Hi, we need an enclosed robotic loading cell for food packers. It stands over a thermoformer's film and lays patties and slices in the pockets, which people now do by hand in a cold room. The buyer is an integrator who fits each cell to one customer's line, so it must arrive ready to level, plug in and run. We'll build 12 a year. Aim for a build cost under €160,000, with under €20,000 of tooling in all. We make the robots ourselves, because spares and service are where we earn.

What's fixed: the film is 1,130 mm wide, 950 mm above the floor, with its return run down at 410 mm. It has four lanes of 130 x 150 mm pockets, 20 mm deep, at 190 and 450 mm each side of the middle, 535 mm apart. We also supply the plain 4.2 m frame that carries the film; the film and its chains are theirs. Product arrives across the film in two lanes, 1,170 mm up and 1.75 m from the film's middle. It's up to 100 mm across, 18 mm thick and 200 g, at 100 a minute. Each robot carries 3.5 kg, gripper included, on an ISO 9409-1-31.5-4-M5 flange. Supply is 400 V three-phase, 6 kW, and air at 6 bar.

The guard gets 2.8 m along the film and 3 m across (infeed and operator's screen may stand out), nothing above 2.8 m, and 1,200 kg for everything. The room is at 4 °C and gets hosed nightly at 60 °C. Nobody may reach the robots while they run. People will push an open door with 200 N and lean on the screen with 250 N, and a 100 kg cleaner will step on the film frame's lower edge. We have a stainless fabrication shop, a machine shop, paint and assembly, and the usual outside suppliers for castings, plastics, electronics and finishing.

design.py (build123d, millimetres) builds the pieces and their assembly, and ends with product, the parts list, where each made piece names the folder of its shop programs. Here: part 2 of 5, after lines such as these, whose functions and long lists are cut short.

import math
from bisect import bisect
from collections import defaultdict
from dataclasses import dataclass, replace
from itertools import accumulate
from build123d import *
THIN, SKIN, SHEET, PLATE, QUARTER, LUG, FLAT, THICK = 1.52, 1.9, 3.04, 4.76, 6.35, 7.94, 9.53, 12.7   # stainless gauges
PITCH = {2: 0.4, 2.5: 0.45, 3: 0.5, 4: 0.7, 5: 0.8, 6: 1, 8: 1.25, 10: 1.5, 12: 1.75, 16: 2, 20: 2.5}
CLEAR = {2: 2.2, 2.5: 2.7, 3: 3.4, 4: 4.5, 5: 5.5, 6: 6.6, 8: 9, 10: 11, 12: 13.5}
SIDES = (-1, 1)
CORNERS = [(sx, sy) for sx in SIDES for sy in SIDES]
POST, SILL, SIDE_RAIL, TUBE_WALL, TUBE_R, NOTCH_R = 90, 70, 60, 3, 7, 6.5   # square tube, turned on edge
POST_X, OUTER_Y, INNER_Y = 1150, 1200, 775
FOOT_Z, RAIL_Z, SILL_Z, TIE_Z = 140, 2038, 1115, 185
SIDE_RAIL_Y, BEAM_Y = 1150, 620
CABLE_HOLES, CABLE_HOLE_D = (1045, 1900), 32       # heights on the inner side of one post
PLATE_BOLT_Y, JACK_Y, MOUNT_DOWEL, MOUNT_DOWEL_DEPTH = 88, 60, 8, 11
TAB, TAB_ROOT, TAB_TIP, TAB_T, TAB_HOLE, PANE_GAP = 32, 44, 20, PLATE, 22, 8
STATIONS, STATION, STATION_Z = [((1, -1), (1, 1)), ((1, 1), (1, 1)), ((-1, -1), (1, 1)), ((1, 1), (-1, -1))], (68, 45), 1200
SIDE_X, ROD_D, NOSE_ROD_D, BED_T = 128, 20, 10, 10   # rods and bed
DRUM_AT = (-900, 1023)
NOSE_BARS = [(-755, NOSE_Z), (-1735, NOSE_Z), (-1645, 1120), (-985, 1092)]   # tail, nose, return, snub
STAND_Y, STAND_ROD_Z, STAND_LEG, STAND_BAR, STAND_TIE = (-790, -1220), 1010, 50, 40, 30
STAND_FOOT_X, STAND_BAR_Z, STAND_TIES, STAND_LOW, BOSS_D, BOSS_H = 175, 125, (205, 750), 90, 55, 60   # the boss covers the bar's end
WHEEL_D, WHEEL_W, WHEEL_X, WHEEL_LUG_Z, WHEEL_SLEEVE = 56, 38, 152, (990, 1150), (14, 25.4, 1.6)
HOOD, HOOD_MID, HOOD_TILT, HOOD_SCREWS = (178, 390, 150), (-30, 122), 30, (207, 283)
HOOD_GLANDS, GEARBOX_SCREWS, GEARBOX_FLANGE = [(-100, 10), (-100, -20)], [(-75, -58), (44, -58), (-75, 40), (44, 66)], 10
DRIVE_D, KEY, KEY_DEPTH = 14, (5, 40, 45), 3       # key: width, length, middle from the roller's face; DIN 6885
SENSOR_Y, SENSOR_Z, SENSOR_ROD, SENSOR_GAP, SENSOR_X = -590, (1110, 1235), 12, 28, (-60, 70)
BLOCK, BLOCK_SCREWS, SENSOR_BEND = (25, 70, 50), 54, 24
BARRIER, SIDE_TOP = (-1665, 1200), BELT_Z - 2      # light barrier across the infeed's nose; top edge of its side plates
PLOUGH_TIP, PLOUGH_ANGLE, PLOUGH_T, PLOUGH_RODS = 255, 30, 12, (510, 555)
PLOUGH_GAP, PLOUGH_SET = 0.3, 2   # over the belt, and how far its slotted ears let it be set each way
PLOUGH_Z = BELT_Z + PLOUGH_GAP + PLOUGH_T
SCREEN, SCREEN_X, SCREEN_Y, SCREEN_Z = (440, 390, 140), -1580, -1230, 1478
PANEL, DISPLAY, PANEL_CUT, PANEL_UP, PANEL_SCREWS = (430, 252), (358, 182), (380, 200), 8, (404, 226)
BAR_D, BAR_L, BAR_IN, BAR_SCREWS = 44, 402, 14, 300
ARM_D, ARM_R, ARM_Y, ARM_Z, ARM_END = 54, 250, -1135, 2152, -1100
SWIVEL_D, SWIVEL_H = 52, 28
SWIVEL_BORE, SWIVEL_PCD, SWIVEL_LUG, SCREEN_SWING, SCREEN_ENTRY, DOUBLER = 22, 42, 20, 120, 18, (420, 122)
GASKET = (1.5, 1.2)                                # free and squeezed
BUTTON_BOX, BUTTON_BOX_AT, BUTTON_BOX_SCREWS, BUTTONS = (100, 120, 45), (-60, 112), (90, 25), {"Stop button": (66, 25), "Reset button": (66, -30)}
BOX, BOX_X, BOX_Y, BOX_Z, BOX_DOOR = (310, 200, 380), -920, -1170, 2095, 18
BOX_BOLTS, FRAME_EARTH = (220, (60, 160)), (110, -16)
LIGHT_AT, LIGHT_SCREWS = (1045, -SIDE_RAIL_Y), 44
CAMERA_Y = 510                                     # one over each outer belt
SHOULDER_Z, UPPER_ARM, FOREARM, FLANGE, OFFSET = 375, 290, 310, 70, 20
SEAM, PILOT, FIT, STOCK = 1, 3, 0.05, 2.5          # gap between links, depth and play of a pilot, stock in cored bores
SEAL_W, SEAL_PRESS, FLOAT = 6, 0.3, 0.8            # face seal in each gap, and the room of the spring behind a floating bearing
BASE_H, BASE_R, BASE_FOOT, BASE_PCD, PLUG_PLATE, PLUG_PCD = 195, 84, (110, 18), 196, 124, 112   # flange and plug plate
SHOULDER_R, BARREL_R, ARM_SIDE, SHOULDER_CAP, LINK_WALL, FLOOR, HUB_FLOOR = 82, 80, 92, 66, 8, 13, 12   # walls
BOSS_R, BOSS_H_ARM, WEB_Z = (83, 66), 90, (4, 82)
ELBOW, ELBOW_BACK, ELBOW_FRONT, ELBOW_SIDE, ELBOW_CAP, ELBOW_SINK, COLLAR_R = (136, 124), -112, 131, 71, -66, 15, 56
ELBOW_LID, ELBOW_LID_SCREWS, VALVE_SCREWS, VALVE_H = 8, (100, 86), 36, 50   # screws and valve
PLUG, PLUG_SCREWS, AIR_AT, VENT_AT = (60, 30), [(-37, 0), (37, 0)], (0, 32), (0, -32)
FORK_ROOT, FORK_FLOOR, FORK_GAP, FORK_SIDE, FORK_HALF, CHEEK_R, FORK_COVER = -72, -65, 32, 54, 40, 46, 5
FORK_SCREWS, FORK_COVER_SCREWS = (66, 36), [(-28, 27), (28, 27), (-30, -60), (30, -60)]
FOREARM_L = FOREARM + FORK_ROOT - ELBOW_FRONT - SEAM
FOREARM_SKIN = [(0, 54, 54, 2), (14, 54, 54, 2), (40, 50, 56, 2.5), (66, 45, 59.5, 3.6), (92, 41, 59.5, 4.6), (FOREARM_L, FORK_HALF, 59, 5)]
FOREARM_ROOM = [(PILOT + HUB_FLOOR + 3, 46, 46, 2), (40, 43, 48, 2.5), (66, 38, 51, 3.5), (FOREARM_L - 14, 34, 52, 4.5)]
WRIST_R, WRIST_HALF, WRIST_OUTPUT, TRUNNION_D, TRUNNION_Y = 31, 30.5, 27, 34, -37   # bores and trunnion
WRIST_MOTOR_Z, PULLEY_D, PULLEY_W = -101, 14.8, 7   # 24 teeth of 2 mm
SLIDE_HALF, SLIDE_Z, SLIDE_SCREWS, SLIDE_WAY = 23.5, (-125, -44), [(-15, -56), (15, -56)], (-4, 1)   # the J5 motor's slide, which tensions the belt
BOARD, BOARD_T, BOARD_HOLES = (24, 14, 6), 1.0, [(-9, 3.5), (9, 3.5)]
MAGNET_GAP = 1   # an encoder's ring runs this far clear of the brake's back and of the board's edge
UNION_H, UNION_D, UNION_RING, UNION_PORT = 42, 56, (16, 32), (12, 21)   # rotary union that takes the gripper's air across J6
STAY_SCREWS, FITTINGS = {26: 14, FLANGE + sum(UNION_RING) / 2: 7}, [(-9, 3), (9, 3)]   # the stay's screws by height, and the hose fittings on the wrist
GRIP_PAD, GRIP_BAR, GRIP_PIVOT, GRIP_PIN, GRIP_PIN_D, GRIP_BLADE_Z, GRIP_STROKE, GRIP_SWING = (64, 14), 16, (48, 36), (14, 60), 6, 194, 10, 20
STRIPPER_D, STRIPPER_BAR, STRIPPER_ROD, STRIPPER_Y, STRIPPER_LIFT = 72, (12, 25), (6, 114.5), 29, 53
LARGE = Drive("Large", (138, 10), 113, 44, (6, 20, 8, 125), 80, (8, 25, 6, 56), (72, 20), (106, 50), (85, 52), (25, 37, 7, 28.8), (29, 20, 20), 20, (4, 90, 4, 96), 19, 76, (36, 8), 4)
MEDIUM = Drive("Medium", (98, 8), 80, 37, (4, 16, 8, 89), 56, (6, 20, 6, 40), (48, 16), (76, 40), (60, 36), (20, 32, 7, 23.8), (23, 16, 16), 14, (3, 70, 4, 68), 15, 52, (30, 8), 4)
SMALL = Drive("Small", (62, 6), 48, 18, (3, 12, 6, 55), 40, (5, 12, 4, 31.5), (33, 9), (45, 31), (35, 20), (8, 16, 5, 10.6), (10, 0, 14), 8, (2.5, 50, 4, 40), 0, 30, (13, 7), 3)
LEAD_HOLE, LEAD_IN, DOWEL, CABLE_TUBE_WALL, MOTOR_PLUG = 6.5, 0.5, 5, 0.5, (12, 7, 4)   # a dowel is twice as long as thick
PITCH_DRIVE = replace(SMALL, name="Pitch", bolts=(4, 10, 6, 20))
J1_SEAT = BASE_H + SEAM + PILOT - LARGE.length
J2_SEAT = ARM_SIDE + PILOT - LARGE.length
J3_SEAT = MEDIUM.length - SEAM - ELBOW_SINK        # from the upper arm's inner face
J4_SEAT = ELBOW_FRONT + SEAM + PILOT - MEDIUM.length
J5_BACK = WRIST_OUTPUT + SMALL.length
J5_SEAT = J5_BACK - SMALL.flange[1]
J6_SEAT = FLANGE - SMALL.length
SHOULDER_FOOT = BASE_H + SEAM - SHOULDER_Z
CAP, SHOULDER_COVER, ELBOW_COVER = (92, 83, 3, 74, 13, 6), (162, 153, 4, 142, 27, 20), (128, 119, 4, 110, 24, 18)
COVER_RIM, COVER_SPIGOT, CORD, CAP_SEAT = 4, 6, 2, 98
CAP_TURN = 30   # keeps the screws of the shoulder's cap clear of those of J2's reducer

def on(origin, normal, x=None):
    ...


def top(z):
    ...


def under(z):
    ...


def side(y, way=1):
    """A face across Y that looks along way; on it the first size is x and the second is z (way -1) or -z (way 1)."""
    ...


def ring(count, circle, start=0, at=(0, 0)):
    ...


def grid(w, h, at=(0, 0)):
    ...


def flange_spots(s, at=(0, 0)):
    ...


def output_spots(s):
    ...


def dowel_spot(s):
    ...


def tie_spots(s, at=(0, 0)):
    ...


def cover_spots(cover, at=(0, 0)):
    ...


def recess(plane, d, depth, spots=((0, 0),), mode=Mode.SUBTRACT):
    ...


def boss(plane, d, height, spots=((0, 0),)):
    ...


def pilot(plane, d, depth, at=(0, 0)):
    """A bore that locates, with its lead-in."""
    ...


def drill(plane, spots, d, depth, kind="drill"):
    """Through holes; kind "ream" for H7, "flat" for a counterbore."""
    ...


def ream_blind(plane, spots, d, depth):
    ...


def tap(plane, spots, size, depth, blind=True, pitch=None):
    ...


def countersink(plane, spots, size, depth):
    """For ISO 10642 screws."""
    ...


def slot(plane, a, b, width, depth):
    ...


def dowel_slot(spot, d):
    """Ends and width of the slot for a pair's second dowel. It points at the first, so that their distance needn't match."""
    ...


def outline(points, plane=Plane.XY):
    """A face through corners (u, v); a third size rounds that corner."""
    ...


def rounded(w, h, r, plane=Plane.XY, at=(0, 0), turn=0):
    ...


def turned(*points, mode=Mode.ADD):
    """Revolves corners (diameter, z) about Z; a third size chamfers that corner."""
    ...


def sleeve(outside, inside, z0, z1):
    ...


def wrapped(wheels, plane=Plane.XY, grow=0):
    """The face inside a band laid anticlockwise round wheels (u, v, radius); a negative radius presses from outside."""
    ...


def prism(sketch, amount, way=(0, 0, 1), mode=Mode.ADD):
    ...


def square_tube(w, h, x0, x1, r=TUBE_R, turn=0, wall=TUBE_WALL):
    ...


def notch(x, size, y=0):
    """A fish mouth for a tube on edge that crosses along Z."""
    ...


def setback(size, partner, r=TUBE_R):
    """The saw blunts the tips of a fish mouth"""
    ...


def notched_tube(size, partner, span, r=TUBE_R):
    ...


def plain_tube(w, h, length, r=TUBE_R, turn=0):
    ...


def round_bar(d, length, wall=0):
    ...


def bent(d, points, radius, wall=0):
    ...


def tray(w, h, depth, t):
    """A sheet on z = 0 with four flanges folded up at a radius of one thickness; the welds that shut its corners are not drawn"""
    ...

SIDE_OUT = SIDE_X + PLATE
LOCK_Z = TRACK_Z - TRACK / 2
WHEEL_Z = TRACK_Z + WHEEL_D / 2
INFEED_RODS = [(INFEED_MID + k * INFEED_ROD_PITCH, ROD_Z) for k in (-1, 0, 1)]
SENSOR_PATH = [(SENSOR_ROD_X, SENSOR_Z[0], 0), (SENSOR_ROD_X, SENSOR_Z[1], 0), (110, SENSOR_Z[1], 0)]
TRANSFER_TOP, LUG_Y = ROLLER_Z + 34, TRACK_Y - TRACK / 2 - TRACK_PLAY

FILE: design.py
def make_plough_ear():
    (first, last), z = PLOUGH_RODS, PLOUGH_Z + ROD_D / 2
    with BuildPart() as ear:
        prism(outline([(first - 14, TRANSFER_TOP), (last + 14, TRANSFER_TOP), (last + 14, z + 12, 8), (first - 14, z + 12, 8)]), PLATE)
        for y in PLOUGH_RODS:
            slot(top(PLATE), (y, z - PLOUGH_SET), (y, z + PLOUGH_SET), CLEAR[8], PLATE)
    return ear.part


def make_gearmotor():
    with BuildPart() as case:
        extrude(rounded(135, 140, 8, at=(-15.5, 4)), GEARBOX_FLANGE)
        boss(top(0), 80, 20)
        extrude(rounded(110, 104, 20, top(20), (-10, 4)), 90)
        boss(side(56), 110, 220, [(HOOD_MID[0], -70)])
        recess(under(0), 25.2, 110)
        recess(top(80.1), 56.4, 20.2)
        recess(top(GEARBOX_FLANGE), CLEAR[6], GEARBOX_FLANGE, GEARBOX_SCREWS)
    return case.part


def make_gearmotor_output():
    with BuildPart() as hollow:
        sleeve(25, DRIVE_D, 1, 109)
        sleeve(56, 25, 60, 80)   # worm wheel
        extrude(rounded(KEY[0], 4.6, 0, at=(0, DRIVE_D / 2)), 110, mode=Mode.SUBTRACT)
    return hollow.part


def flange_holes(w, h, t, holes):
    """In a tray's flanges: the way that the flange looks, place along it, depth from the face, diameter."""
    for (wx, wy), place, depth, d in holes:
        recess(on((wx * w / 2 if wx else place, wy * h / 2 if wy else place, depth), (wx, wy, 0)), d, t)


HOOD_HOLES = [((s, 0), y - HOOD_MID[1], HOOD[2] - TAB_HOLE, CLEAR[5]) for s in SIDES for y in HOOD_SCREWS]


def make_hood():
    with BuildPart() as hood:
        tray(*HOOD, THIN)
        flange_holes(*HOOD[:2], THIN, HOOD_HOLES)
    return hood.part


def make_hood_back(bolt_heads=()):
    """Welded to the side plate; the geared motor is screwed to it from outside."""
    with BuildPart() as back:
        extrude(rounded(*HOOD[:2], 2, at=HOOD_MID), QUARTER)
        recess(top(QUARTER), 30, QUARTER)
        tap(top(QUARTER), GEARBOX_SCREWS, 6, QUARTER, False)
        tap(top(QUARTER), HOOD_GLANDS, 16, QUARTER, False, 1.5)
        for y, z in bolt_heads:
            drill(top(QUARTER), [(y - DRUM_AT[0], z - DRUM_AT[1])], 26, QUARTER)
    return back.part


def make_infeed_hood_back():
    return make_hood_back([INFEED_RODS[-1], NOSE_BARS[-1]])


def make_gland():
    with BuildPart() as gland:
        with BuildSketch():
            RegularPolygon(10, 6, major_radius=False)
        extrude(amount=5)
        turned((0, -8), (16, -8), (16, 0), (19, 0), (19, 22, 3), (0, 22))
        recess(top(22), 7, 30)
    return gland.part


def make_wheel_lug():
    low, high = WHEEL_LUG_Z
    with BuildPart() as lug:
        prism(outline([(SIDE_OUT, low, 8), (WHEEL_X + 20, low, 8), (WHEEL_X + 20, WHEEL_Z + 30, 20), (SIDE_OUT + 12, high, 4), (SIDE_OUT, high)]), LUG)
        tap(top(LUG), [(WHEEL_X, WHEEL_Z)], 8, LUG, False)
        drill(top(LUG), [(WHEEL_X, LOCK_Z)], CLEAR[6], LUG)
    return lug.part


def make_wheel():
    d, hub_w = WHEEL_SLEEVE[0], WHEEL_SLEEVE[1] - 0.4
    with BuildPart() as wheel:
        turned((d, 0, 0.5), (WHEEL_D, 0, 2), (WHEEL_D, WHEEL_W, 2), (22, WHEEL_W), (22, hub_w), (d, hub_w))
    return wheel.part


def make_wheel_sleeve():
    d, length, rim = WHEEL_SLEEVE
    with BuildPart() as axle:
        turned((8.2, 0), (d - 0.1, 0, 0.4), (d - 0.1, length), (d + 4, length), (d + 4, length + rim, 0.4), (8.2, length + rim))
    return axle.part


def make_sensor_block():
    t, w, h = BLOCK
    with BuildPart() as block:
        extrude(rounded(w, h, 0), t)
        drill(top(t), [(s * BLOCK_SCREWS / 2, 0) for s in SIDES], CLEAR[5], t)
        drill(side(h / 2), [(s * SENSOR_GAP / 2, -t / 2) for s in SIDES], SENSOR_ROD + 0.1, h)
        tap(top(t), [(s * SENSOR_GAP / 2, 0) for s in SIDES], 5, t / 2 - 2, False)
    return block.part


def make_sensor_rod():
    return bent(SENSOR_ROD, SENSOR_PATH, SENSOR_BEND)


def make_sensor_clip():
    with BuildPart() as clip:
        extrude(rounded(26, SENSOR_GAP + 12, 4), SHEET)
        tap(top(SHEET), [(0, 0)], 12, SHEET, False, 1)
    return clip.part


def make_barrier_tab():
    y, z = BARRIER
    with BuildPart() as tab:
        prism(outline([(y - 12, SIDE_TOP), (y + 12, SIDE_TOP), (y + 12, z + 12, 8), (y - 12, z + 12, 8)]), PLATE)
        tap(top(PLATE), [BARRIER], 12, PLATE, False, 1)
    return tab.part


def make_reflector():
    with BuildPart() as reflector:
        turned((0, -6), (12, -6), (12, 0), (18, 0), (18, 6, 1), (0, 6))
    return reflector.part


def make_photocell():
    with BuildPart() as cell:
        turned((0, -22), (12, -22), (12, 0), (17, 0), (17, 5), (12, 5), (12, 34, 1), (0, 34))
    return cell.part


STAND_TOP = STAND_ROD_Z - ROD_D / 2 - PLATE


def make_stand_leg():
    return plain_tube(STAND_LEG, STAND_LEG, STAND_TOP - STAND_LOW, turn=45)


def make_stand_cap():
    with BuildPart() as cap:
        extrude(rounded(STAND_LEG, STAND_LEG, TUBE_R, turn=45), PLATE)
    return cap.part


def make_stand_tie():
    return notched_tube(STAND_TIE, STAND_LEG, STAND_Y[0] - STAND_Y[1], 4)


def make_stand_bar():
    with BuildPart() as bar:
        square_tube(STAND_BAR, STAND_BAR, setback(STAND_BAR, STAND_LEG, 4), STAND_FOOT_X - 4, 4, 45)
        notch(0, STAND_LEG)
        recess(top(STAND_BAR), BOSS_D, 2 * STAND_BAR, [(STAND_FOOT_X, 0)])
    return bar.part


def make_stand_boss():
    with BuildPart() as nut:
        boss(Plane.YZ, BOSS_D, BOSS_H)
        tap(Plane.YZ.offset(BOSS_H), [(0, 0)], 16, BOSS_H, False)
    return nut.part


def make_disc_foot():
    with BuildPart() as foot:
        turned((0, 0), (120, 0), (120, 18, 3), (26, 18), (26, 26), (16, 26), (16, 200, 1), (0, 200))
        recess(top(18), 12, 18, ring(2, 92, 140))
    return foot.part


# ================================================================ screen, roof box, light, camera
SCREEN_TOP = SCREEN_Z + SCREEN[1] / 2
ARM_PATH = [(SCREEN_X, SCREEN_TOP + SWIVEL_H, 0), (SCREEN_X, ARM_Z, 0), (ARM_END, ARM_Z, 0)]
SCREEN_TABS = grid(SCREEN[0] - 2 * (SKIN + TAB_HOLE), SCREEN[1] - 100)
SWIVEL_SPOTS = ring(4, SWIVEL_PCD, 45, (0, ARM_Y - SCREEN_Y))
BUTTON_BOX_SPOTS = grid(*BUTTON_BOX_SCREWS, BUTTON_BOX_AT)
BUTTON_ENTRY, BUTTON_BOX_WALL = 12, 20   # the button leads' way into the screen
SCREEN_HOLES = ([((0, 1), 0, ARM_Y - SCREEN_Y, SCREEN_ENTRY), ((-1, 0), *BUTTON_BOX_AT, BUTTON_ENTRY)] + [((0, 1), *p, CLEAR[5]) for p in SWIVEL_SPOTS]
                + [((-1, 0), *p, CLEAR[5]) for p in BUTTON_BOX_SPOTS] + [((s, 0), v * BAR_SCREWS / 2, BAR_IN, CLEAR[6]) for s, v in CORNERS])


def make_screen_housing():
    w, h, _ = SCREEN
    with BuildPart() as housing:
        tray(*SCREEN, SKIN)
        extrude(rounded(*PANEL_CUT, 3, at=(0, PANEL_UP)), SKIN, mode=Mode.SUBTRACT)
        drill(top(SKIN), grid(*PANEL_SCREWS, (0, PANEL_UP)), CLEAR[4], SKIN)
        flange_holes(w, h, SKIN, SCREEN_HOLES)
    return housing.part


def make_screen_doubler():
    """Welded all round under the housing's top, it spreads the swivel's load to the front and sides"""
    with BuildPart() as doubler:
        extrude(rounded(*DOUBLER, 4, at=(0, SCREEN[2] / 2 + 1)), QUARTER)
        recess(top(QUARTER), SCREEN_ENTRY, QUARTER, [(0, ARM_Y - SCREEN_Y)])
        drill(top(QUARTER), SWIVEL_SPOTS, CLEAR[5], QUARTER)
    return doubler.part


def sector(r0, r1, z0, z1, angle, mode=Mode.ADD):
    """Part of a ring, even about +x."""
    revolve(outline([(r0, z0), (r1, z0), (r1, z1), (r0, z1)], Plane.XZ.rotated((0, 0, -angle / 2))), Axis.Z, angle, mode=mode)


def make_swivel_spigot():
    with BuildPart() as spigot:
        turned((SWIVEL_BORE, 8), (32, 8), (32, 14), (28, 14), (28, SWIVEL_H), (ARM_D - 6.1, SWIVEL_H), (ARM_D - 6.1, SWIVEL_H + 25, 1), (SWIVEL_BORE, SWIVEL_H + 25, 2))
        sector(13, 17.5, 17.5, 21.5, SWIVEL_LUG)
    return spigot.part


def make_swivel_collar():
    with BuildPart() as collar:
        turned((SWIVEL_BORE, 0), (SWIVEL_D, 0, 0.5), (SWIVEL_D, SWIVEL_H - 0.5, 0.5), (28.1, SWIVEL_H - 0.5), (28.1, 14), (32.1, 14), (32.1, 7.9), (SWIVEL_BORE, 7.9))
        sector(13, 18, 17, 22, 2 * SCREEN_SWING + SWIVEL_LUG, Mode.SUBTRACT)
        recess(under(0), 5, 14, ring(4, SWIVEL_PCD, 45))
    return collar.part


def make_screen_back():
    with BuildPart() as back:
        extrude(rounded(*SCREEN[:2], 3), SKIN)
        drill(top(SKIN), SCREEN_TABS, CLEAR[5], SKIN)
    return back.part


def make_screen_gasket():
    w, h, _ = SCREEN
    with BuildPart() as gasket:
        extrude(rounded(w, h, 3), GASKET[0])
        extrude(rounded(w - 2 * TAB - 8, h - 24, 8), GASKET[0], mode=Mode.SUBTRACT)
        drill(top(GASKET[0]), SCREEN_TABS, CLEAR[5], GASKET[0])
    return gasket.part


def make_panel_pc():
    with BuildPart() as panel:
        extrude(rounded(*PANEL, 4), -10)
        extrude(rounded(PANEL[0] - 6, PANEL[1] - 6, 1.5, top(-10)), 1, mode=Mode.SUBTRACT)   # seam of the bezel
        extrude(rounded(PANEL[0] - 8, PANEL[1] - 8, 0.5, top(-10)), 1)
        extrude(rounded(PANEL_CUT[0] - 2, PANEL_CUT[1] - 2, 4), 50)
        extrude(rounded(DISPLAY[0] + 2, DISPLAY[1] + 2, 2, top(-10), (0, 6)), 2, mode=Mode.SUBTRACT)
        recess(top(0), 4, 7.5, grid(*PANEL_SCREWS))
    return panel.part


def make_display_glass():
    with BuildPart() as glass:
        extrude(rounded(*DISPLAY, 1, top(-10), (0, 6)), 2)
    return glass.part


def make_side_bar():
    with BuildPart() as bar:
        boss(Plane.YZ.offset(-BAR_L / 2), BAR_D, BAR_L)
        tap(top(BAR_D / 2), [(s * BAR_SCREWS / 2, 0) for s in SIDES], 6, 17)
    return bar.part


def make_stop_button():
    """For a 22.3 hole, EN 60947-5-1; z = 0 is the panel's face."""
    with BuildPart() as button:
        turned((0, -14), (22, -14), (22, 0), (30, 0), (30, 14), (40, 14), (40, 28, 4), (0, 28))
    return button.part


def make_reset_button():
    with BuildPart() as button:
        turned((0, -14), (22, -14), (22, 0), (30, 0), (30, 10, 1), (22, 10), (22, 12, 1), (0, 12))
    return button.part


BUTTON_BOX_FLANK = on((0, 0, -BUTTON_BOX[2] / 2), (-1, 0, 0), (0, 1, 0))


def make_button_box():
    """z = 0 is its face and x = 0 lies on the screen's flank; its contact blocks are not drawn"""
    w, h, depth = BUTTON_BOX
    with BuildPart() as box:
        extrude(rounded(w, h, 4, at=(w / 2, 0)), -depth)
        extrude(rounded(w - 36, h - 30, 4, top(-14), (BUTTON_BOX_WALL + (w - 36) / 2, 0)), 18 - depth, mode=Mode.SUBTRACT)
        recess(top(0), 22, 14, BUTTONS.values())
        recess(BUTTON_BOX_FLANK, BUTTON_ENTRY, BUTTON_BOX_WALL)
        recess(BUTTON_BOX_FLANK, 5, 10, grid(*BUTTON_BOX_SCREWS))
    return box.part


def make_stop_station():
    """Its contact block is not drawn"""
    w, h = STATION
    screws = ring(2, LIGHT_SCREWS, 90)
    with BuildPart() as box:
        extrude(rounded(w, w, 6), h)
        recess(top(h), 22, 14)
        recess(top(h), 10, h - 5.5, screws)
        recess(top(h), CLEAR[5], h, screws)
        recess(Plane.YZ.offset(w / 2), 4.2, w / 2, [(0, h - 8)])
    return box.part


def make_screen_arm():
    return bent(ARM_D, ARM_PATH, ARM_R, 3)


def make_arm_cheek():
    apex, low, end = RAIL_Z + POST / math.sqrt(2), RAIL_Z + 24, ARM_END + LUG
    with BuildPart() as cheek:
        prism(outline([(-1290, low, 4), (-POST_X - apex + low, low), (-POST_X, apex), (-POST_X + apex - low, low), (end, low + 20), (end, 2222),
                       (-1212, 2222, 8), (-1238, 2150, 8), (-1290, 2124, 8)]), LUG)
    return cheek.part


def make_arm_flange():
    with BuildPart() as flange:
        prism(outline([(-46, -50, 4), (ARM_D / 2, -50), (ARM_D / 2, 70), (6, 94, 4), (-46, 94, 10)]), LUG)
        recess(top(LUG), CABLE_HOLE_D, LUG)
    return flange.part


def make_box_saddle():
    apex, low = RAIL_Z + SIDE_RAIL / math.sqrt(2) - BOX_Z, RAIL_Z + 14 - BOX_Z
    rail = -SIDE_RAIL_Y - BOX_Y
    with BuildPart() as saddle:
        prism(outline([(rail - apex + low - 4, 0), (rail - apex + low - 4, low + 4), (rail - apex + low, low), (rail, apex), (rail + apex - low, low), (185, -22, 5), (185, 0)]), FLAT)
        tap(side(0), [(y, -FLAT / 2) for y in BOX_BOLTS[1]], 5, 11)
        tap(top(FLAT), [FRAME_EARTH], 6, FLAT, False)
    return saddle.part


DIN_Z, DIN_SCREWS, BOX_SOCKET_Z = (135, 295), 220, 215
INLET, INLET_SCREWS, INLET_X = (111, 34), grid(130, 32), {"Power inlet": -74, "Signal inlet": 74}   # housing size 24B to EN 175301-801
INLET_SPOTS = [(x + u, BOX_SOCKET_Z + v) for x in INLET_X.values() for u, v in INLET_SCREWS]
BOX_CABLES = {"screen": (ARM_Y - BOX_Y, ARM_Z - BOX_Z), "glands": [(26 * k - 117, z) for z in (74, 48, 22) for k in range(10)][:-1]}
BOX_EARTH, EARTH_BOSS = (110, 110), 10
DIN_SIZES = {"Breaker": (36, 80, 70), "Terminal row": (84, 60, 45), "Remote IO": (48, 100, 70), "Network switch": (26, 100, 80),
             "Power supply": (60, 120, 115), "Safety relay": (22.5, 100, 110), "Contactor": (45, 80, 90)}
DIN_ROWS = [[("Breaker", -80), ("Terminal row", -18), ("Remote IO", 50), ("Network switch", 89)],
            [("Power supply", -70), ("Safety relay", -22), ("Contactor", 22), ("Contactor", 70)]]
SCREEN_CABLE = 10   # its three grommets close on it


def make_roof_box():
    """x along the door, y = 0 at the door's face, z = 0 underneath."""
    w, d, h = BOX
    with BuildPart() as box:
        extrude(rounded(w, h, 3, side(BOX_DOOR + 2, -1), (0, h / 2)), BOX_DOOR + 2 - d)
        extrude(rounded(w - 3, h - 3, 1.5, side(BOX_DOOR + 3.5, -1), (0, h / 2)), BOX_DOOR + 5 - d, mode=Mode.SUBTRACT)
        extrude(rounded(w - 36, h - 36, 5, side(BOX_DOOR + 2, -1), (0, h / 2)), -2, mode=Mode.SUBTRACT)
        studs = [(s * DIN_SCREWS / 2, z) for s in SIDES for z in DIN_Z]
        boss(side(d - 1.5, -1), 12, 12, studs)
        recess(side(d - 13.5, -1), 5, 11, studs)
        recess(top(1.5), CLEAR[5], 1.5, [(s * BOX_BOLTS[0] / 2, y) for s in SIDES for y in BOX_BOLTS[1]])
        boss(top(1.5), 14, EARTH_BOSS, [BOX_EARTH])
        recess(top(1.5 + EARTH_BOSS), 6, EARTH_BOSS - 1, [BOX_EARTH])
        recess(on((-w / 2, *BOX_CABLES["screen"]), (-1, 0, 0)), 20, 1.5)
        recess(side(d, -1), 16.2, -1.5, BOX_CABLES["glands"])
        boss(side(d - 1.5, -1), 9, 7, INLET_SPOTS)
        recess(side(d, -1), 4, -8, INLET_SPOTS)
        for x in INLET_X.values():
            extrude(rounded(INLET[0] + 1, INLET[1] + 1, 3, side(d, -1), (x, BOX_SOCKET_Z)), 1.5, mode=Mode.SUBTRACT)
    return box.part


def make_roof_box_door():
    w, _, h = BOX
    with BuildPart() as door:
        extrude(rounded(w - 2, h - 2, 3, side(0, -1), (0, h / 2)), -BOX_DOOR - 2)
        extrude(rounded(w - 5, h - 5, 1.5, side(1.5, -1), (0, h / 2)), -BOX_DOOR - 2, mode=Mode.SUBTRACT)
        extrude(rounded(30, 34, 3, side(0, -1), (62 - w / 2, h / 2)), 5)
        recess(side(-5, -1), 14, 3, [(62 - w / 2, h / 2)])
    return door.part


def make_earth_stud():
    """M6 stud with toothed washer, ring lug and nut; z = 0 on the bare face of its boss."""
    with BuildPart() as stud:
        turned((0, -8), (6, -8), (6, 0), (12, 0), (12, 2.5), (6, 2.5), (6, 12), (0, 12))
        with BuildSketch(top(2.5)):
            RegularPolygon(5, 6, major_radius=False)
        extrude(amount=5)
        extrude(rounded(5, 16, 1, top(1), (0, 12)), 1.5)
        extrude(rounded(5, 8, 1, top(1), (0, 16)), 5)
    return stud.part


def make_din_rail():
    """EN 60715, 35 x 7.5."""
    with BuildPart() as rail:
        hat = [(12.5, 1), (12.5, 7.5), (17.5, 7.5), (17.5, 6.5), (13.5, 6.5), (13.5, 0)]
        extrude(outline(hat + [(-y, z) for y, z in hat[::-1]], Plane.YZ), 125, both=True)
        recess(top(1), CLEAR[5], 1, [(s * DIN_SCREWS / 2, 0) for s in SIDES])
    return rail.part


def make_din_module(w, h, d):
    with BuildPart() as module:
        extrude(rounded(w, h, 2, top(4)), d)
        extrude(rounded(w, 35.2, 0, top(6.4)), 1.1, mode=Mode.SUBTRACT)
        extrude(rounded(w, 33.6, 0, top(4)), 3, mode=Mode.SUBTRACT)
    return module.part


def make_light_plate():
    with BuildPart() as plate:
        extrude(rounded(70, 70, 8), PLATE)
        tap(top(PLATE), [(0, s * LIGHT_SCREWS / 2) for s in SIDES], 5, PLATE, False)
    return plate.part


def make_light_stem():
    with BuildPart() as stem:
        turned((0, 0), (60, 0), (60, 5), (26, 5), (26, 88), (0, 88))
        recess(top(5), CLEAR[5], 5, [(0, s * LIGHT_SCREWS / 2) for s in SIDES])
    return stem.part


def make_light_body():
    with BuildPart() as body:
        turned((0, 88), (70, 88, 6), (70, 160), (50, 160), (50, 330), (70, 330), (70, 350, 3), (0, 350))
    return body.part


def make_light_lens():
    with BuildPart() as lens:
        sleeve(68, 50, 160, 330)
    return lens.part


def make_camera_plate():
    with BuildPart() as plate:
        prism(outline([(-40, -40, 6), (40, -40, 6), (40, BEAM_Y - CAMERA_Y + 20, 6), (-40, BEAM_Y - CAMERA_Y + 20, 6)]), PLATE)
        drill(top(PLATE), ring(2, 44), CLEAR[5], PLATE)
    return plate.part


def make_camera():
    with BuildPart() as camera:
        extrude(rounded(66, 66, 8), -70)
        turned((0, -70), (50, -70), (50, -95), (84, -95), (84, -110), (36, -110), (36, -104), (0, -104))
        recess(top(0), 5, 10, ring(2, 44))
    return camera.part


# ================================================================ joint cartridge
def d_bore(s, z0, z1):
    """The bore that takes a motor shaft's end with its flat."""
    with BuildSketch(top(z0)) as bore:
        Circle(s.stub / 2 + 0.02)
        with Locations((0, s.flat + 0.02 + 2)):
            Rectangle(s.stub, 4, mode=Mode.SUBTRACT)
    extrude(bore.sketch, z1 - z0, mode=Mode.SUBTRACT)


def make_reducer_case(s):
    cup, step = s.wave[0] + 3.6, s.wave[1] + 1
    with BuildPart() as case:
        turned((s.spigot + FIT, 0), (s.flange[0], 0, 0.5), (*s.flange, 0.5), (s.case, s.flange[1]), (s.case, s.length - 4, 0.5), (s.output + 0.6, s.length - 4),
               (s.output + 0.6, step - 0.3), (cup, step - 0.3), (cup, 2), (s.spigot + FIT, 2))
        recess(top(s.flange[1]), CLEAR[s.ring[0]], s.flange[1], flange_spots(s))
        recess(top(0), s.ties[0], -tie_depth(s), tie_spots(s))
    return case.part


def tie_depth(s):
    return s.ties[1] + s.back + 2


def bolt_depth(s):
    return min(s.length - s.wave[1] - 2, 16)


def make_reducer_output(s):
    step, bore = s.wave[1] + 1, s.tube + 0.04 if s.tube else s.stub + 1
    with BuildPart() as output:
        turned((s.wave[0] + 0.6, 3), (s.wave[0] + 3, 3), (s.wave[0] + 3, step), (s.output, step), (s.output, s.length, 0.5), (bore, s.length), (bore, step), (s.wave[0] + 0.6, step))
        recess(top(s.length), s.bolts[0], bolt_depth(s), output_spots(s))
        if s is not PITCH_DRIVE:
            pilot(top(s.length), DOWEL, DOWEL, dowel_spot(s))
        if s is SMALL:   # tool flange to ISO 9409-1-31.5-4-M5
            pilot(top(s.length), 20, 3)
    return output.part


def make_wave_generator(s):
    with BuildPart() as wave:
        boss(top(3), s.wave[0], s.wave[1] - 3)
        if s is PITCH_DRIVE:
            boss(top(3), s.stub, -4 - PULLEY_W)
            extrude(rounded(s.stub, 2, 0, top(0), (0, s.flat + 1)), -10, mode=Mode.SUBTRACT)
        else:
            d_bore(s, 3, s.wave[1])
    return wave.part


def make_motor_can(s):
    (d, length), seat, width, bore = s.can, s.bearing[1] + 0.01, s.bearing[2], s.stator[0] + 0.04
    with BuildPart() as can:
        turned((seat - 3, 1.5), (s.spigot, 1.5, 0.4), (s.spigot, 0), (d, 0, 0.4), (d, -length, 0.4), (bore, -length, 0.4), (bore, -s.wall - 1.5), (bore - 4, -s.wall - 1.5),
               (bore - 4, -s.wall), (seat, -s.wall, 0.4), (seat, width - s.wall + FLOAT), (seat - 3, width - s.wall + FLOAT))
        drill(top(0), tie_spots(s), CLEAR[s.ties[0]], length)
    return can.part


def make_wave_spring(s):
    """Three waves; z = 0 is the bearing's outer ring, and it is drawn 0.2 into that."""
    t, low, rims = 0.25, -0.2, (s.bearing[1] - 4, s.bearing[1] - 0.5)
    heights = [low + (FLOAT - t - low) * (1 + math.cos(k * math.pi / 4)) / 2 for k in range(24)]
    with BuildPart() as spring:
        edges = [Edge.make_spline([Vector(*p, z) for p, z in zip(ring(24, d), heights)], periodic=True) for d in rims]
        add(Solid.extrude(Face.make_surface_from_curves(*edges), (0, 0, t)))
    return spring.part


def lead_spot(s):
    return (0, -(s.stator[0] + s.bearing[1]) / 4)


def make_end_shield(s):
    (d, length), seat, width = s.can, s.bearing[1] + 0.03, s.bearing[2]
    with BuildPart() as shield:
        turned((seat, 1.5 - length, 0.4), (s.stator[0], 1.5 - length, 0.4), (s.stator[0], -length), (d, -length, 0.4), (d, s.brake_z, 0.4), (seat - 3, s.brake_z),
               (seat - 3, -length - width), (seat, -length - width))
        drill(top(-length), tie_spots(s), CLEAR[s.ties[0]], s.wall)
        drill(top(1.5 - length), [lead_spot(s)], LEAD_HOLE, s.wall + 1.5)
    return shield.part


def make_grommet(s):
    with BuildPart() as grommet:
        sleeve(LEAD_HOLE + 0.2, 4.8, s.brake_z, 1.5 - s.can[1])
    return grommet.part

def make_motor_shaft(s):
    (seat, bore, front), journal, width = s.shaft, s.bearing[0] + 0.008, s.bearing[2]
    rear, collar = s.back - 7, -s.wall - 2
    with BuildPart() as shaft:
        turned((bore, front), (s.stub, front, 0.3), (s.stub, width - s.wall), (journal, width - s.wall, 0.3), (journal, -s.wall), (seat, -s.wall), (seat, collar),
               (seat + 4, collar), (seat + 4, collar - 2), (seat, collar - 2), (seat, -s.can[1], 0.3), (journal, -s.can[1]), (journal, -s.can[1] - width, 0.3),
               (s.stub, -s.can[1] - width), (s.stub, rear, 0.3), (bore, rear))
        for z0, z1 in ((3, front), (rear, s.brake_z)):
            extrude(rounded(s.stub, 2, 0, top(z0), (0, s.flat + 1)), z1 - z0, mode=Mode.SUBTRACT)
    return shaft.part


def make_stator(s):
    with BuildPart() as stator:
        sleeve(*s.stator, 2.5 - s.can[1], -s.wall - 1.5)
    return stator.part


def make_rotor(s):
    with BuildPart() as rotor:
        sleeve(s.stator[1] - 1, s.shaft[0] + 0.04, 4 - s.can[1], -s.wall - 4)
    return rotor.part


def make_bearing_ring(s, inner):
    bore, outside, width, race = s.bearing
    with BuildPart() as bearing:
        if inner:
            sleeve(race, bore, 0, width)
        else:
            turned((race + 0.5, 0), (outside, 0, 0.3), (outside, width, 0.3), (race + 0.5, width))
    return bearing.part


def board_spots(s):
    return [(x, -s.board_r - y) for x, y in BOARD_HOLES]   # on the brake's back, seen from behind


def make_brake(s):
    disc = -2 * lead_spot(s)[1] - 7
    with BuildPart() as brake:
        turned((disc + 1, s.brake_z), (s.can[0], s.brake_z), (s.can[0], s.back), (s.stub + 3, s.back), (s.stub + 3, s.brake_z - 4.2), (disc + 1, s.brake_z - 4.2))
        recess(top(s.brake_z), CLEAR[s.ties[0]], s.brake, tie_spots(s))
        recess(top(s.brake_z), LEAD_HOLE, s.brake, [lead_spot(s)])
        boss(under(s.back), 4.5, s.lift, board_spots(s))
        recess(under(s.board_z), 2, 6, board_spots(s))
    return brake.part


def make_brake_disc(s):
    with BuildPart() as disc:
        boss(top(s.brake_z - 4), -2 * lead_spot(s)[1] - 7, 3.5)
        d_bore(s, s.brake_z - 4, s.brake_z)
    return disc.part


def make_magnet_ring(s):
    """Sintered and ground round, with two poles across its diameter; it is bonded to the shaft's end."""
    with BuildPart() as magnet:
        sleeve(s.magnet[0], s.stub + 0.04, s.magnet_z, s.back - MAGNET_GAP)
    return magnet.part


def make_motor_plug():
    """The keyed plug of a motor's and its brake's leads; z = 0 is the brake's back."""
    w, h, t = MOTOR_PLUG
    with BuildPart() as plug:
        extrude(rounded(w, h, 1), -t)
        boss(top(0), LEAD_HOLE + 0.04, 3)
        recess(top(3), 4.8, t + 3)
        extrude(rounded(2, 1.4, 0, at=(w / 2 - 2, h / 2)), -t, mode=Mode.SUBTRACT)
    return plug.part


def tube_length(s):
    return s.length - s.magnet_z + 1   # it ends beyond the encoder's ring, and so keeps the leads off it


def make_cable_tube(s):
    return round_bar(s.tube, tube_length(s), CABLE_TUBE_WALL)


def make_tube_bush(s):
    """Its rounded mouth keeps the leads off the tube's edge; z = 0 is the tube's end."""
    r, rim = s.tube / 2 - CABLE_TUBE_WALL, s.tube / 2 + 0.75
    with BuildPart() as bush:
        revolve(outline([(r - 0.3, -4), (r + 0.02, -4), (r + 0.02, 0), (rim, 0), (rim, 2.5), (r - 0.3, 2.5, 1.4)], Plane.XZ), Axis.Z)
    return bush.part


def make_face_seal(s):
    """z = 0 is the face of its link; the lip is drawn into the next link by as much as it is bent."""
    d, tip = s.seal + 0.1, SEAM + SEAL_PRESS
    with BuildPart() as seal:
        turned((d, -SEAL_W, 0.5), (d, 0), (d - 4, 0), (d - 4, -3), (d - 9, tip), (d - 11, tip), (d - 7, -SEAL_W))
    return seal.part


BOARD_CORNERS = [(-BOARD[0] / 2, 0), (BOARD[0] / 2, 0), (BOARD[0] / 2, BOARD[1] - BOARD[2]), (BOARD[0] / 2 - BOARD[2], BOARD[1]),
                 (BOARD[2] - BOARD[0] / 2, BOARD[1]), (-BOARD[0] / 2, BOARD[1] - BOARD[2])]


def make_encoder_board():
    with BuildPart() as board:
        prism(outline(BOARD_CORNERS), BOARD_T)
        recess(top(BOARD_T), CLEAR[2], BOARD_T, BOARD_HOLES)
    return board.part


# ================================================================ links: each casting is a skin less a room, then machined
def seat(plane, s, depth, ring_depth, at=(0, 0)):
    """A cartridge's seat at depth under a face: the seal's bore, room for the flange, the pilot for the can, and the tapped ring."""
    recess(plane, s.flange[0] + 2, depth, [at])
    pilot(plane, s.seal, SEAL_W, at)
    pilot(plane.offset(-depth), s.can[0] + 2 * FIT, ring_depth + 1, at)
    tap(plane.offset(-depth), flange_spots(s, at), s.ring[0], s.ring[1] - s.flange[1] + 1.5 * PITCH[s.ring[0]] + 0.3)


def hub(plane, s, floor):
    """The face that is screwed to a reducer's output: centred by a pilot, clocked by a dowel."""
    (u, v), seating = dowel_spot(s), plane.offset(-PILOT)
    pilot(plane, s.output + FIT, PILOT)
    drill(seating, output_spots(s), CLEAR[s.bolts[0]], floor)
    drill(seating, [(0, 0)], s.tube + 2, floor)
    ream_blind(seating, [(u, -v)], DOWEL, DOWEL + 1)


def cover_seat(plane, cover, depth, at=(0, 0)):
    pilot(plane, cover[3], depth, at)
    tap(plane, cover_spots(cover, at), 3, 7)


def cored(plane, d, depth, at=(0, 0)):
    """Adds a bore to a casting's room, with the rounded floor that sand wants."""
    with BuildPart(mode=Mode.PRIVATE) as bore:
        recess(plane, d, depth, [at], Mode.ADD)
        fillet(bore.edges().sort_by(Axis(plane.origin, plane.z_dir))[0], 3)
    add(bore.part)


def base_skin():
    """The barrel has a degree of draft"""
    r, t = BASE_FOOT
    with BuildPart() as skin:
        revolve(outline([(0, 0), (r, 0), (r - 0.6, t, 3), (BASE_R + 3.2, t, 5), (BASE_R, BASE_H), (0, BASE_H)], Plane.XZ), Axis.Z)
    return skin.part


def base_room():
    neck, mouth, inside = LARGE.can[0] / 2 - STOCK, LARGE.flange[0] / 2 + 1 - STOCK, BASE_R - LINK_WALL
    with BuildPart() as room:
        revolve(outline([(0, 0), (48, 0), (48, 20, 3), (inside, 20, 8), (inside, J1_SEAT - 18, 8), (neck, J1_SEAT - 18), (neck, J1_SEAT + STOCK), (mouth, J1_SEAT + STOCK, 3),
                         (mouth, BASE_H), (0, BASE_H)], Plane.XZ), Axis.Z)
    return room.part


def make_base():
    with BuildPart() as base:
        add(base_skin())
        add(base_room(), mode=Mode.SUBTRACT)
        seat(top(BASE_H), LARGE, BASE_H - J1_SEAT, 18)
        recess(under(0), PLUG_PLATE + 0.5, 5)
        tap(under(5), ring(4, PLUG_PCD), 4, 9)
        tap(under(0), ring(4, BASE_PCD, 45), 12, BASE_FOOT[1], False)
        ream_blind(under(0), [(0, -BASE_PCD / 2)], MOUNT_DOWEL, MOUNT_DOWEL_DEPTH)
        slot(under(0), *dowel_slot((0, BASE_PCD / 2), MOUNT_DOWEL), MOUNT_DOWEL_DEPTH)
    return base.part


def make_plug_plate():
    with BuildPart() as plate:
        boss(top(0), PLUG_PLATE, PLATE)
        extrude(rounded(PLUG[0] + 1, PLUG[1] + 1, 3), PLATE, mode=Mode.SUBTRACT)
        countersink(top(PLATE), ring(4, PLUG_PCD), 4, PLATE)
        tap(top(PLATE), PLUG_SCREWS, 4, PLATE, False)
        tap(top(PLATE), [AIR_AT, VENT_AT], 8, PLATE, False)
    return plate.part


def make_socket(size, screws):
    (w, h), (x, y) = size, screws[-1]
    with BuildPart() as socket:
        extrude(rounded(2 * x + 10, max(h + 8, 2 * y + 11), 5), 4)
        extrude(rounded(w, h, 3, top(-16)), 46)
        extrude(rounded(w - 5, h - 5, 2, top(12)), 20, mode=Mode.SUBTRACT)
        recess(top(4), CLEAR[4], 4, screws)
    return socket.part


def make_air_union():
    with BuildPart() as union:
        turned((3, -12), (8, -12), (8, 0), (13, 0), (13, 16, 1), (6, 16), (6, 2), (3, 2))
    return union.part


def make_breather():
    """Lets the valve's exhaust out of the closed arm."""
    with BuildPart() as breather:
        turned((3, -8), (8, -8), (8, 0), (13, 0), (13, 10, 1), (0, 10), (0, 6), (3, 6))
    return breather.part


def capsule(r, z0, z1):
    """A cylinder from z0 that ends in a ball about the origin, cut flat at z1."""
    with BuildSketch(Plane.XZ) as sketch:
        with BuildLine():
            Polyline((math.sqrt(r * r - z1 * z1), z1), (0, z1), (0, z0), (r, z0), (r, 0))
            RadiusArc((r, 0), (math.sqrt(r * r - z1 * z1), z1), -r)
        make_face()
    revolve(sketch.sketch, Axis.Z)


def shoulder_skin():
    with BuildPart() as skin:
        capsule(SHOULDER_R, SHOULDER_FOOT, SHOULDER_CAP + 7)
        recess(side(ARM_SIDE - SEAM), 2 * BARREL_R, ARM_SIDE - SEAM, mode=Mode.ADD)
    return skin.part


def shoulder_room():
    with BuildPart() as room:
        capsule(SHOULDER_R - LINK_WALL, SHOULDER_FOOT + PILOT + FLOOR, SHOULDER_CAP - 10)
        fillet(room.edges().group_by(Axis.Z)[0], 6)
        recess(side(J2_SEAT - 18), 2 * BARREL_R, -60)
        fillet(room.faces().sort_by(Axis.Y)[-1].edges(), 3)
        boss(top(SHOULDER_CAP - 11), CAP[3] - 2 * STOCK, 18)
        boss(side(J2_SEAT - 19), LARGE.can[0] - 2 * STOCK, 24)
        cored(side(ARM_SIDE - SEAM), LARGE.flange[0] + 2 - 2 * STOCK, ARM_SIDE - SEAM - J2_SEAT - STOCK)
    return room.part


def make_shoulder():
    with BuildPart() as shoulder:
        add(shoulder_skin())
        add(shoulder_room(), mode=Mode.SUBTRACT)
        hub(under(SHOULDER_FOOT), LARGE, FLOOR)
        seat(side(ARM_SIDE - SEAM), LARGE, ARM_SIDE - SEAM - J2_SEAT, 18)
        recess(top(SHOULDER_CAP), CAP_SEAT, -20)
        cover_seat(top(SHOULDER_CAP).rotated((0, 0, CAP_TURN)), CAP, 11)
    return shoulder.part


def upper_arm_skin():
    """x runs to the elbow; z = 0 is the face toward the shoulder."""
    middle = BOSS_H_ARM / 2
    with BuildPart() as skin:
        web = [(0, 0, BOSS_R[0] - 2), (UPPER_ARM, 0, BOSS_R[1] - 2)]
        for z in WEB_Z:
            loft([wrapped(web, top(middle)), wrapped(web, top(z), -1.2)], ruled=True)
        fillet(skin.edges().group_by(Axis.Z)[-1], 24)
        fillet(skin.edges().group_by(Axis.Z)[0], 14)
        for x, r in zip((0, UPPER_ARM), BOSS_R):
            revolve(outline([(x, 0), (x + r - 1, 0), (x + r, middle), (x + r - 1, BOSS_H_ARM), (x, BOSS_H_ARM)], Plane.XZ), Axis((x, 0, 0), (0, 0, 1)))
    return skin.part


def upper_arm_room():
    elbow, ring_top = [(UPPER_ARM, 0)], J3_SEAT + 14
    with BuildPart() as room:
        low, high = WEB_Z[0] + LINK_WALL, WEB_Z[1] - LINK_WALL
        prism(outline([(0, -71), (UPPER_ARM, -54), (UPPER_ARM, 54), (0, 71)], top(low)), high - low)
        fillet([e for e in room.edges() if e.length > UPPER_ARM], 16)
        recess(top(ring_top), 2 * BOSS_R[1] - 14, ring_top, elbow)
        recess(top(PILOT + FLOOR), 2 * BOSS_R[0] - 14, PILOT + FLOOR)
        cored(top(BOSS_H_ARM), SHOULDER_COVER[3] - 2 * STOCK, BOSS_H_ARM - PILOT - FLOOR)
        cored(top(BOSS_H_ARM), ELBOW_COVER[3] - 2 * STOCK, BOSS_H_ARM - ring_top, elbow[0])
        boss(top(0), MEDIUM.can[0] - 2 * STOCK, ring_top + 1, elbow)
        cored(under(0), MEDIUM.flange[0] + 2 - 2 * STOCK, J3_SEAT - STOCK, elbow[0])
    return room.part


def make_upper_arm():
    with BuildPart() as arm:
        add(upper_arm_skin())
        add(upper_arm_room(), mode=Mode.SUBTRACT)
        hub(under(0), LARGE, FLOOR)
        seat(under(0), MEDIUM, J3_SEAT, 14, (UPPER_ARM, 0))
        cover_seat(top(BOSS_H_ARM), SHOULDER_COVER, COVER_SPIGOT + 1)
        cover_seat(top(BOSS_H_ARM), ELBOW_COVER, COVER_SPIGOT + 1, (UPPER_ARM, 0))
    return arm.part


def elbow_section(plane):
    a, b, crown = ELBOW[0] / 2, ELBOW[1] / 2, 9
    with BuildSketch(plane) as sketch:
        with BuildLine():
            for s in SIDES:
                Line((s * a, crown - b), (s * a, b - crown))
                ThreePointArc((-a, s * (b - crown)), (0, s * b), (a, s * (b - crown)))
        make_face()
        fillet(sketch.vertices(), 24)
    return sketch.sketch


def elbow_skin():
    with BuildPart() as skin:
        extrude(elbow_section(top(ELBOW_BACK)), ELBOW_FRONT - ELBOW_BACK)
        revolve(outline([(0, ELBOW_BACK), (90, ELBOW_BACK), (90, 74), (COLLAR_R, 98, 8), (COLLAR_R, ELBOW_FRONT), (0, ELBOW_FRONT)], Plane.XZ), Axis.Z, mode=Mode.INTERSECT)
        boss(side(0), 2 * BOSS_R[1] - 6, ELBOW_SIDE)
        boss(side(0, -1), CAP[0] + 4, -ELBOW_CAP)
    return skin.part


ELBOW_HUB = ELBOW_SIDE - ELBOW_SINK - HUB_FLOOR
ELBOW_MOUTH = (104, 86, 30)


def elbow_room():
    with BuildPart() as room:
        extrude(rounded(ELBOW[0] - 14, ELBOW[1] - 20, 20, top(ELBOW_BACK + 14)), J4_SEAT - 28 - ELBOW_BACK)
        fillet(room.edges().group_by(Axis.Z)[-1], 14)
        fillet(room.edges().group_by(Axis.Z)[0], 5)
        recess(side(ELBOW_HUB), MEDIUM.case + 18, -20)
        extrude(rounded(*ELBOW_MOUTH, top(ELBOW_BACK)), 15)
        boss(side(ELBOW_CAP), CAP[3] - 2 * STOCK, 16)
        boss(top(J4_SEAT - 15), MEDIUM.can[0] - 2 * STOCK, 20)
        cored(top(ELBOW_FRONT), MEDIUM.flange[0] + 2 - 2 * STOCK, ELBOW_FRONT - J4_SEAT - STOCK)
    return room.part


def make_elbow():
    with BuildPart() as elbow:
        add(elbow_skin())
        add(elbow_room(), mode=Mode.SUBTRACT)
        recess(side(ELBOW_SIDE), MEDIUM.case + 2, ELBOW_SINK - PILOT)
        hub(side(ELBOW_SIDE - ELBOW_SINK + PILOT), MEDIUM, HUB_FLOOR)
        seat(top(ELBOW_FRONT), MEDIUM, ELBOW_FRONT - J4_SEAT, 14)
        cover_seat(side(ELBOW_CAP, -1), CAP, 15)
        tap(under(ELBOW_BACK), grid(*ELBOW_LID_SCREWS), 4, 9.5)
    return elbow.part


def make_elbow_lid():
    with BuildPart() as lid:
        extrude(elbow_section(top(0)), ELBOW_LID)
        fillet(lid.edges().group_by(Axis.Z)[-1], 4)
        countersink(top(ELBOW_LID), grid(*ELBOW_LID_SCREWS), 4, ELBOW_LID)
        tap(under(0), ring(2, VALVE_SCREWS), 3, 5)
    return lid.part


def make_valve():
    with BuildPart() as valve:
        extrude(rounded(46, 22, 2), 16)
        extrude(rounded(24, 22, 2, top(16)), VALVE_H - 16)
        recess(top(16), CLEAR[3], 16, ring(2, VALVE_SCREWS))
    return valve.part


def oval(z, a, b, n):
    """A section 2a by 2b; n = 2 is an ellipse and 5 nearly square. Both halves lean in from x = 0, for draft."""
    edges, lean = [], a * math.tan(math.radians(1.5))
    for s in SIDES:
        turns = [k * math.pi / 400 for k in range(401)]
        rise = [math.sin(t) ** (2 / n) if 0 < k < 400 else 0 for k, t in enumerate(turns)]
        fine = [Vector(s * a * r, (b - lean * r) * math.copysign(abs(math.cos(t)) ** (2 / n), math.cos(t)), z) for t, r in zip(turns, rise)]
        run = [0, *accumulate((q - p).length for p, q in zip(fine, fine[1:]))]
        spots = [(bisect(run, u := run[-1] * k / 12) - 1, u) for k in range(1, 12)]
        points = [fine[0], *(fine[i] + (fine[i + 1] - fine[i]) * ((u - run[i]) / (run[i + 1] - run[i])) for i, u in spots), fine[-1]]
        ways = [Vector(way * s * a, -lean, 0).normalized() * (run[-1] / 12) for way in (1, -1)]
        edges.append(Edge.make_spline(points, ways, parameters=list(range(13)), scale=False))
    return Face(Wire(edges))


def forearm_skin():
    with BuildPart() as skin:
        loft([oval(*row) for row in FOREARM_SKIN])
    return skin.part


FOREARM_MOUTH = (50, 2 * FORK_SIDE, 12)


def forearm_room():
    with BuildPart() as room:
        loft([oval(*row) for row in FOREARM_ROOM])
        loft([oval(PILOT + HUB_FLOOR, 42, 42, 2), oval(*FOREARM_ROOM[0])])
        extrude(rounded(*FOREARM_MOUTH, top(FOREARM_L)), -40)
    return room.part


def make_forearm():
    with BuildPart() as forearm:
        add(forearm_skin())
        add(forearm_room(), mode=Mode.SUBTRACT)
        hub(under(0), MEDIUM, HUB_FLOOR)
        tap(top(FOREARM_L), grid(*FORK_SCREWS), 4, 10.2)
        ream_blind(top(FOREARM_L), [(-FORK_SCREWS[0] / 2, 0)], DOWEL, DOWEL + 1)
        slot(top(FOREARM_L), *dowel_slot((FORK_SCREWS[0] / 2, 0), DOWEL), DOWEL + 1)
    return forearm.part


def cheek_outline(plane):
    """On a side face that looks along -y: x across and z along the forearm."""
    reach = math.hypot(FORK_HALF, FORK_ROOT)
    touch = math.atan2(FORK_ROOT, FORK_HALF) + math.acos(CHEEK_R / reach)
    u, v = CHEEK_R * math.cos(touch), CHEEK_R * math.sin(touch)
    with BuildSketch(plane) as sketch:
        with BuildLine():
            Polyline((-u, v), (-FORK_HALF, FORK_ROOT), (FORK_HALF, FORK_ROOT), (u, v))
            ThreePointArc((u, v), (0, CHEEK_R), (-u, v))
        make_face()
    return sketch.sketch


def make_wrist_fork():
    s = PITCH_DRIVE
    with BuildPart() as fork:
        extrude(cheek_outline(side(0, -1)), FORK_SIDE, both=True)
        extrude(outline([(-FORK_GAP, 60), (-FORK_GAP, FORK_FLOOR, 6.5), (FORK_GAP, FORK_FLOOR, 6.5), (FORK_GAP, 60)], Plane.YZ), 60, both=True, mode=Mode.SUBTRACT)
        for way, half, floor in ((1, SLIDE_HALF + 0.3, J5_SEAT), (-1, 11, J5_BACK)):   # room for the motor's slide and belt on one side, the cable's channel on the other
            prism(outline([(-half, FORK_ROOT), (half, FORK_ROOT), (half, 0), (-half, 0)], side(way * floor, -1)), 20, (0, way, 0), Mode.SUBTRACT)
        recess(side(FORK_SIDE), s.flange[0] + 1, FORK_SIDE - J5_SEAT)
        pilot(side(J5_SEAT), s.case + FIT, J5_SEAT - FORK_GAP)
        tap(side(J5_SEAT), flange_spots(s), s.ring[0], J5_SEAT - FORK_GAP, False)
        tap(side(J5_SEAT), [(x, -z) for x, z in SLIDE_SCREWS], 4, J5_SEAT - FORK_GAP, False)
        recess(side(-FORK_SIDE, -1), 46, FORK_SIDE - J5_BACK)
        pilot(side(-J5_BACK, -1), LARGE.bearing[1], J5_BACK + TRUNNION_Y)
        recess(side(-FORK_SIDE, -1), TRUNNION_D + 1, FORK_SIDE - FORK_GAP)
        for way in SIDES:
            tap(side(way * FORK_SIDE, way), [(x, -way * z) for x, z in FORK_COVER_SCREWS], 3, 6.5)
        countersink(top(FORK_FLOOR), grid(*FORK_SCREWS), 4, FORK_FLOOR - FORK_ROOT)
        drill(under(FORK_ROOT), ring(2, FORK_SCREWS[0]), DOWEL, FORK_FLOOR - FORK_ROOT, "ream")
    return fork.part


def make_motor_slide():
    """u runs across the fork and v against the forearm; pushed toward the reducer, it lets the belt over the pulleys' flanges."""
    with BuildPart() as slide:
        extrude(rounded(2 * SLIDE_HALF, SLIDE_Z[1] - SLIDE_Z[0], 5, at=(0, -sum(SLIDE_Z) / 2)), PLATE)
        recess(top(PLATE), SMALL.spigot + 0.3, PLATE, [(0, -WRIST_MOTOR_Z)])
        tap(top(PLATE), tie_spots(SMALL, (0, -WRIST_MOTOR_Z)), SMALL.ties[0], PLATE, False)
        for x, z in SLIDE_SCREWS:
            slot(top(PLATE), *[(x, -z - way) for way in SLIDE_WAY], 4.8, PLATE)
    return slide.part


def make_fork_cover():
    with BuildPart() as cover:
        prism(cheek_outline(top(0)), FORK_COVER)
        fillet([e for e in cover.edges().group_by(Axis.Z)[-1] if e.center().Y > FORK_ROOT + 1], 3)
        countersink(top(FORK_COVER), FORK_COVER_SCREWS, 3, FORK_COVER)
    return cover.part


WRIST_NECK, WRIST_FLOOR = 38, -12
WRIST_INSIDE = SMALL.can[0] / 2 + 0.5
STAY_FACE, STAY_SPOTS = on((-WRIST_R, 0, 0), (-1, 0, 0), (0, -1, 0)), [(s * u, z) for z, u in STAY_SCREWS.items() for s in SIDES]


def make_wrist_body():
    s = PITCH_DRIVE
    with BuildPart() as body:
        with BuildSketch(side(0, -1)):
            Circle(WRIST_R)
            Rectangle(2 * WRIST_R, WRIST_NECK, align=(Align.CENTER, Align.MIN))
        extrude(amount=WRIST_HALF, both=True)
        boss(top(WRIST_NECK), 2 * WRIST_HALF - 0.4, J6_SEAT - WRIST_NECK)
        pilot(top(J6_SEAT), SMALL.can[0] + 2 * FIT, J6_SEAT - WRIST_FLOOR)
        tap(top(J6_SEAT), flange_spots(SMALL), SMALL.ring[0], 7.5)
        pilot(side(WRIST_HALF), s.output + FIT, WRIST_HALF - WRIST_OUTPUT)
        pilot(side(-WRIST_HALF, -1), TRUNNION_D, 7)
        recess(side(-WRIST_HALF, -1), TRUNNION_D - 2, WRIST_HALF + WRIST_INSIDE)
        countersink(side(WRIST_INSIDE, -1), output_spots(s), s.bolts[0], WRIST_OUTPUT - WRIST_INSIDE)
        tap(Plane.YZ.offset(WRIST_R), FITTINGS, 5, 12, False)
        tap(STAY_FACE, STAY_SPOTS[:2], 4, 8)
    return body.part


def make_trunnion():
    """z = 0 is the wrist body's side."""
    shoulder, journal = -TRUNNION_Y - WRIST_HALF, LARGE.bearing[0] + 0.01
    with BuildPart() as trunnion:
        turned((18, -7, 1), (TRUNNION_D + 0.08, -7, 0.5), (TRUNNION_D + 0.08, 0), (28, 0), (28, shoulder), (journal, shoulder), (journal, shoulder + 7, 0.4), (18, shoulder + 7, 1))
    return trunnion.part


def make_trunnion_seal():
    with BuildPart() as seal:
        turned((TRUNNION_D + 1.1, 0.5), (TRUNNION_D + 1.1, 4.5), (28.6, 4.5), (27.8, 1.2), (29, 0.5), (30.5, 3.2), (33, 3.2), (33, 0.5))
    return seal.part


def make_hose_fitting():
    """z = 0 is the wrist's face; the hose leaves along +y."""
    with BuildPart() as fitting:
        turned((3, -5), (5, -5), (5, 0), (8, 0), (8, 12, 0.5), (0, 12), (0, 8), (3, 8))
        boss(side(0), 7, 9, [(0, -7)])
        recess(side(9), 4, 9, [(0, -7)])
    return fitting.part


def make_union_rotor():
    """Both ends are to ISO 9409-1-31.5-4-M5, and the gripper's screws pass through it; its two air passages are not drawn"""
    with BuildPart() as rotor:
        turned((0, -2.5), (20 - FIT, -2.5, 0.4), (20 - FIT, 0), (SMALL.output, 0), (SMALL.output, UNION_H, 0.5), (0, UNION_H))
        recess(top(UNION_H), CLEAR[5], UNION_H, output_spots(SMALL))
        pilot(top(UNION_H), 20, 3)
        pilot(top(UNION_H), DOWEL, DOWEL, dowel_spot(SMALL))
        recess(top(0), DOWEL, -DOWEL - 1, [dowel_spot(SMALL)])
    return rotor.part


def make_union_ring():
    low, high = UNION_RING
    with BuildPart() as ring_body:
        boss(top(low), UNION_D, high - low)
        extrude(rounded(WRIST_R, 24, 0, top(low), (-WRIST_R / 2, 0)), high - low)
        recess(top(high), SMALL.output + 0.1, high - low)
        recess(top(low), 4, -6, [(UNION_PORT[0], s * UNION_PORT[1]) for s in SIDES])
        recess(STAY_FACE, 4, 8, [(u, z - FLANGE) for u, z in STAY_SPOTS[2:]])
    return ring_body.part


def make_union_stay():
    """Keeps the union's ring from turning with the flange."""
    (low, wide), (high, narrow) = STAY_SCREWS.items()
    with BuildPart() as stay:
        half = [(wide + 6, low - 7, 4), (wide + 6, low + 10, 10), (narrow + 6, high - 10, 10), (narrow + 6, high + 7, 4)]
        prism(outline(half + [(-u, v, r) for u, v, r in half[::-1]]), THIN)
        drill(top(THIN), STAY_SPOTS, CLEAR[4], THIN)
    return stay.part


def make_pulley():
    with BuildPart() as pulley:
        turned((0, 0), (18, 0), (18, 0.4), (PULLEY_D, 0.4), (PULLEY_D, PULLEY_W - 0.4), (18, PULLEY_W - 0.4), (18, PULLEY_W), (0, PULLEY_W))
        d_bore(SMALL, 0, PULLEY_W)
    return pulley.part


WRIST_WHEELS = [(0, 0, PULLEY_D / 2), (WRIST_MOTOR_Z, 0, PULLEY_D / 2)]


def make_round_cover(cover):
    d, circle, _, spigot, crown, hollow = cover
    r, dome, lip, groove = d / 2, circle / 2 - 4.5, spigot / 2 - FIT, spigot / 2 - 0.8 * CORD
    with BuildPart() as lid:
        with BuildSketch(Plane.XZ):
            with BuildLine():
                Polyline((0, crown), (0, hollow), (20, hollow), (lip - 5, 0), (lip - 5, -COVER_SPIGOT), (lip - 0.6, -COVER_SPIGOT), (lip, 0.6 - COVER_SPIGOT), (lip, -4), (groove, -4),
                         (groove, -1.5), (lip, -1.5), (lip, 0), (r, 0), (r, COVER_RIM - 0.6), (r - 0.6, COVER_RIM), (dome, COVER_RIM))
                TangentArc((0, crown), (dome, COVER_RIM), tangent=(1, 0))
            make_face()
        revolve(axis=Axis.Z)
        countersink(top(COVER_RIM), cover_spots(cover), 3, COVER_RIM)
    return lid.part


def o_ring_bore(cover):
    return round(cover[3] - 1.6 * CORD, 1)


def make_o_ring(cover):
    with BuildPart() as seal:
        Torus((o_ring_bore(cover) + CORD) / 2, CORD / 2)
    return seal.part


# ================================================================ gripper; z = 0 is the rotary union's face
YOKE, YOKE_SLOT = (68, 20), (GRIP_PIN[0] - 1, GRIP_PIN_D + 0.2)   # length and height; inner centre and width of the open slots
YOKE_GROOVE = (STRIPPER_BAR[0] + 0.3, 3)   # width and depth; it keeps the stripper's bar square to the jaws
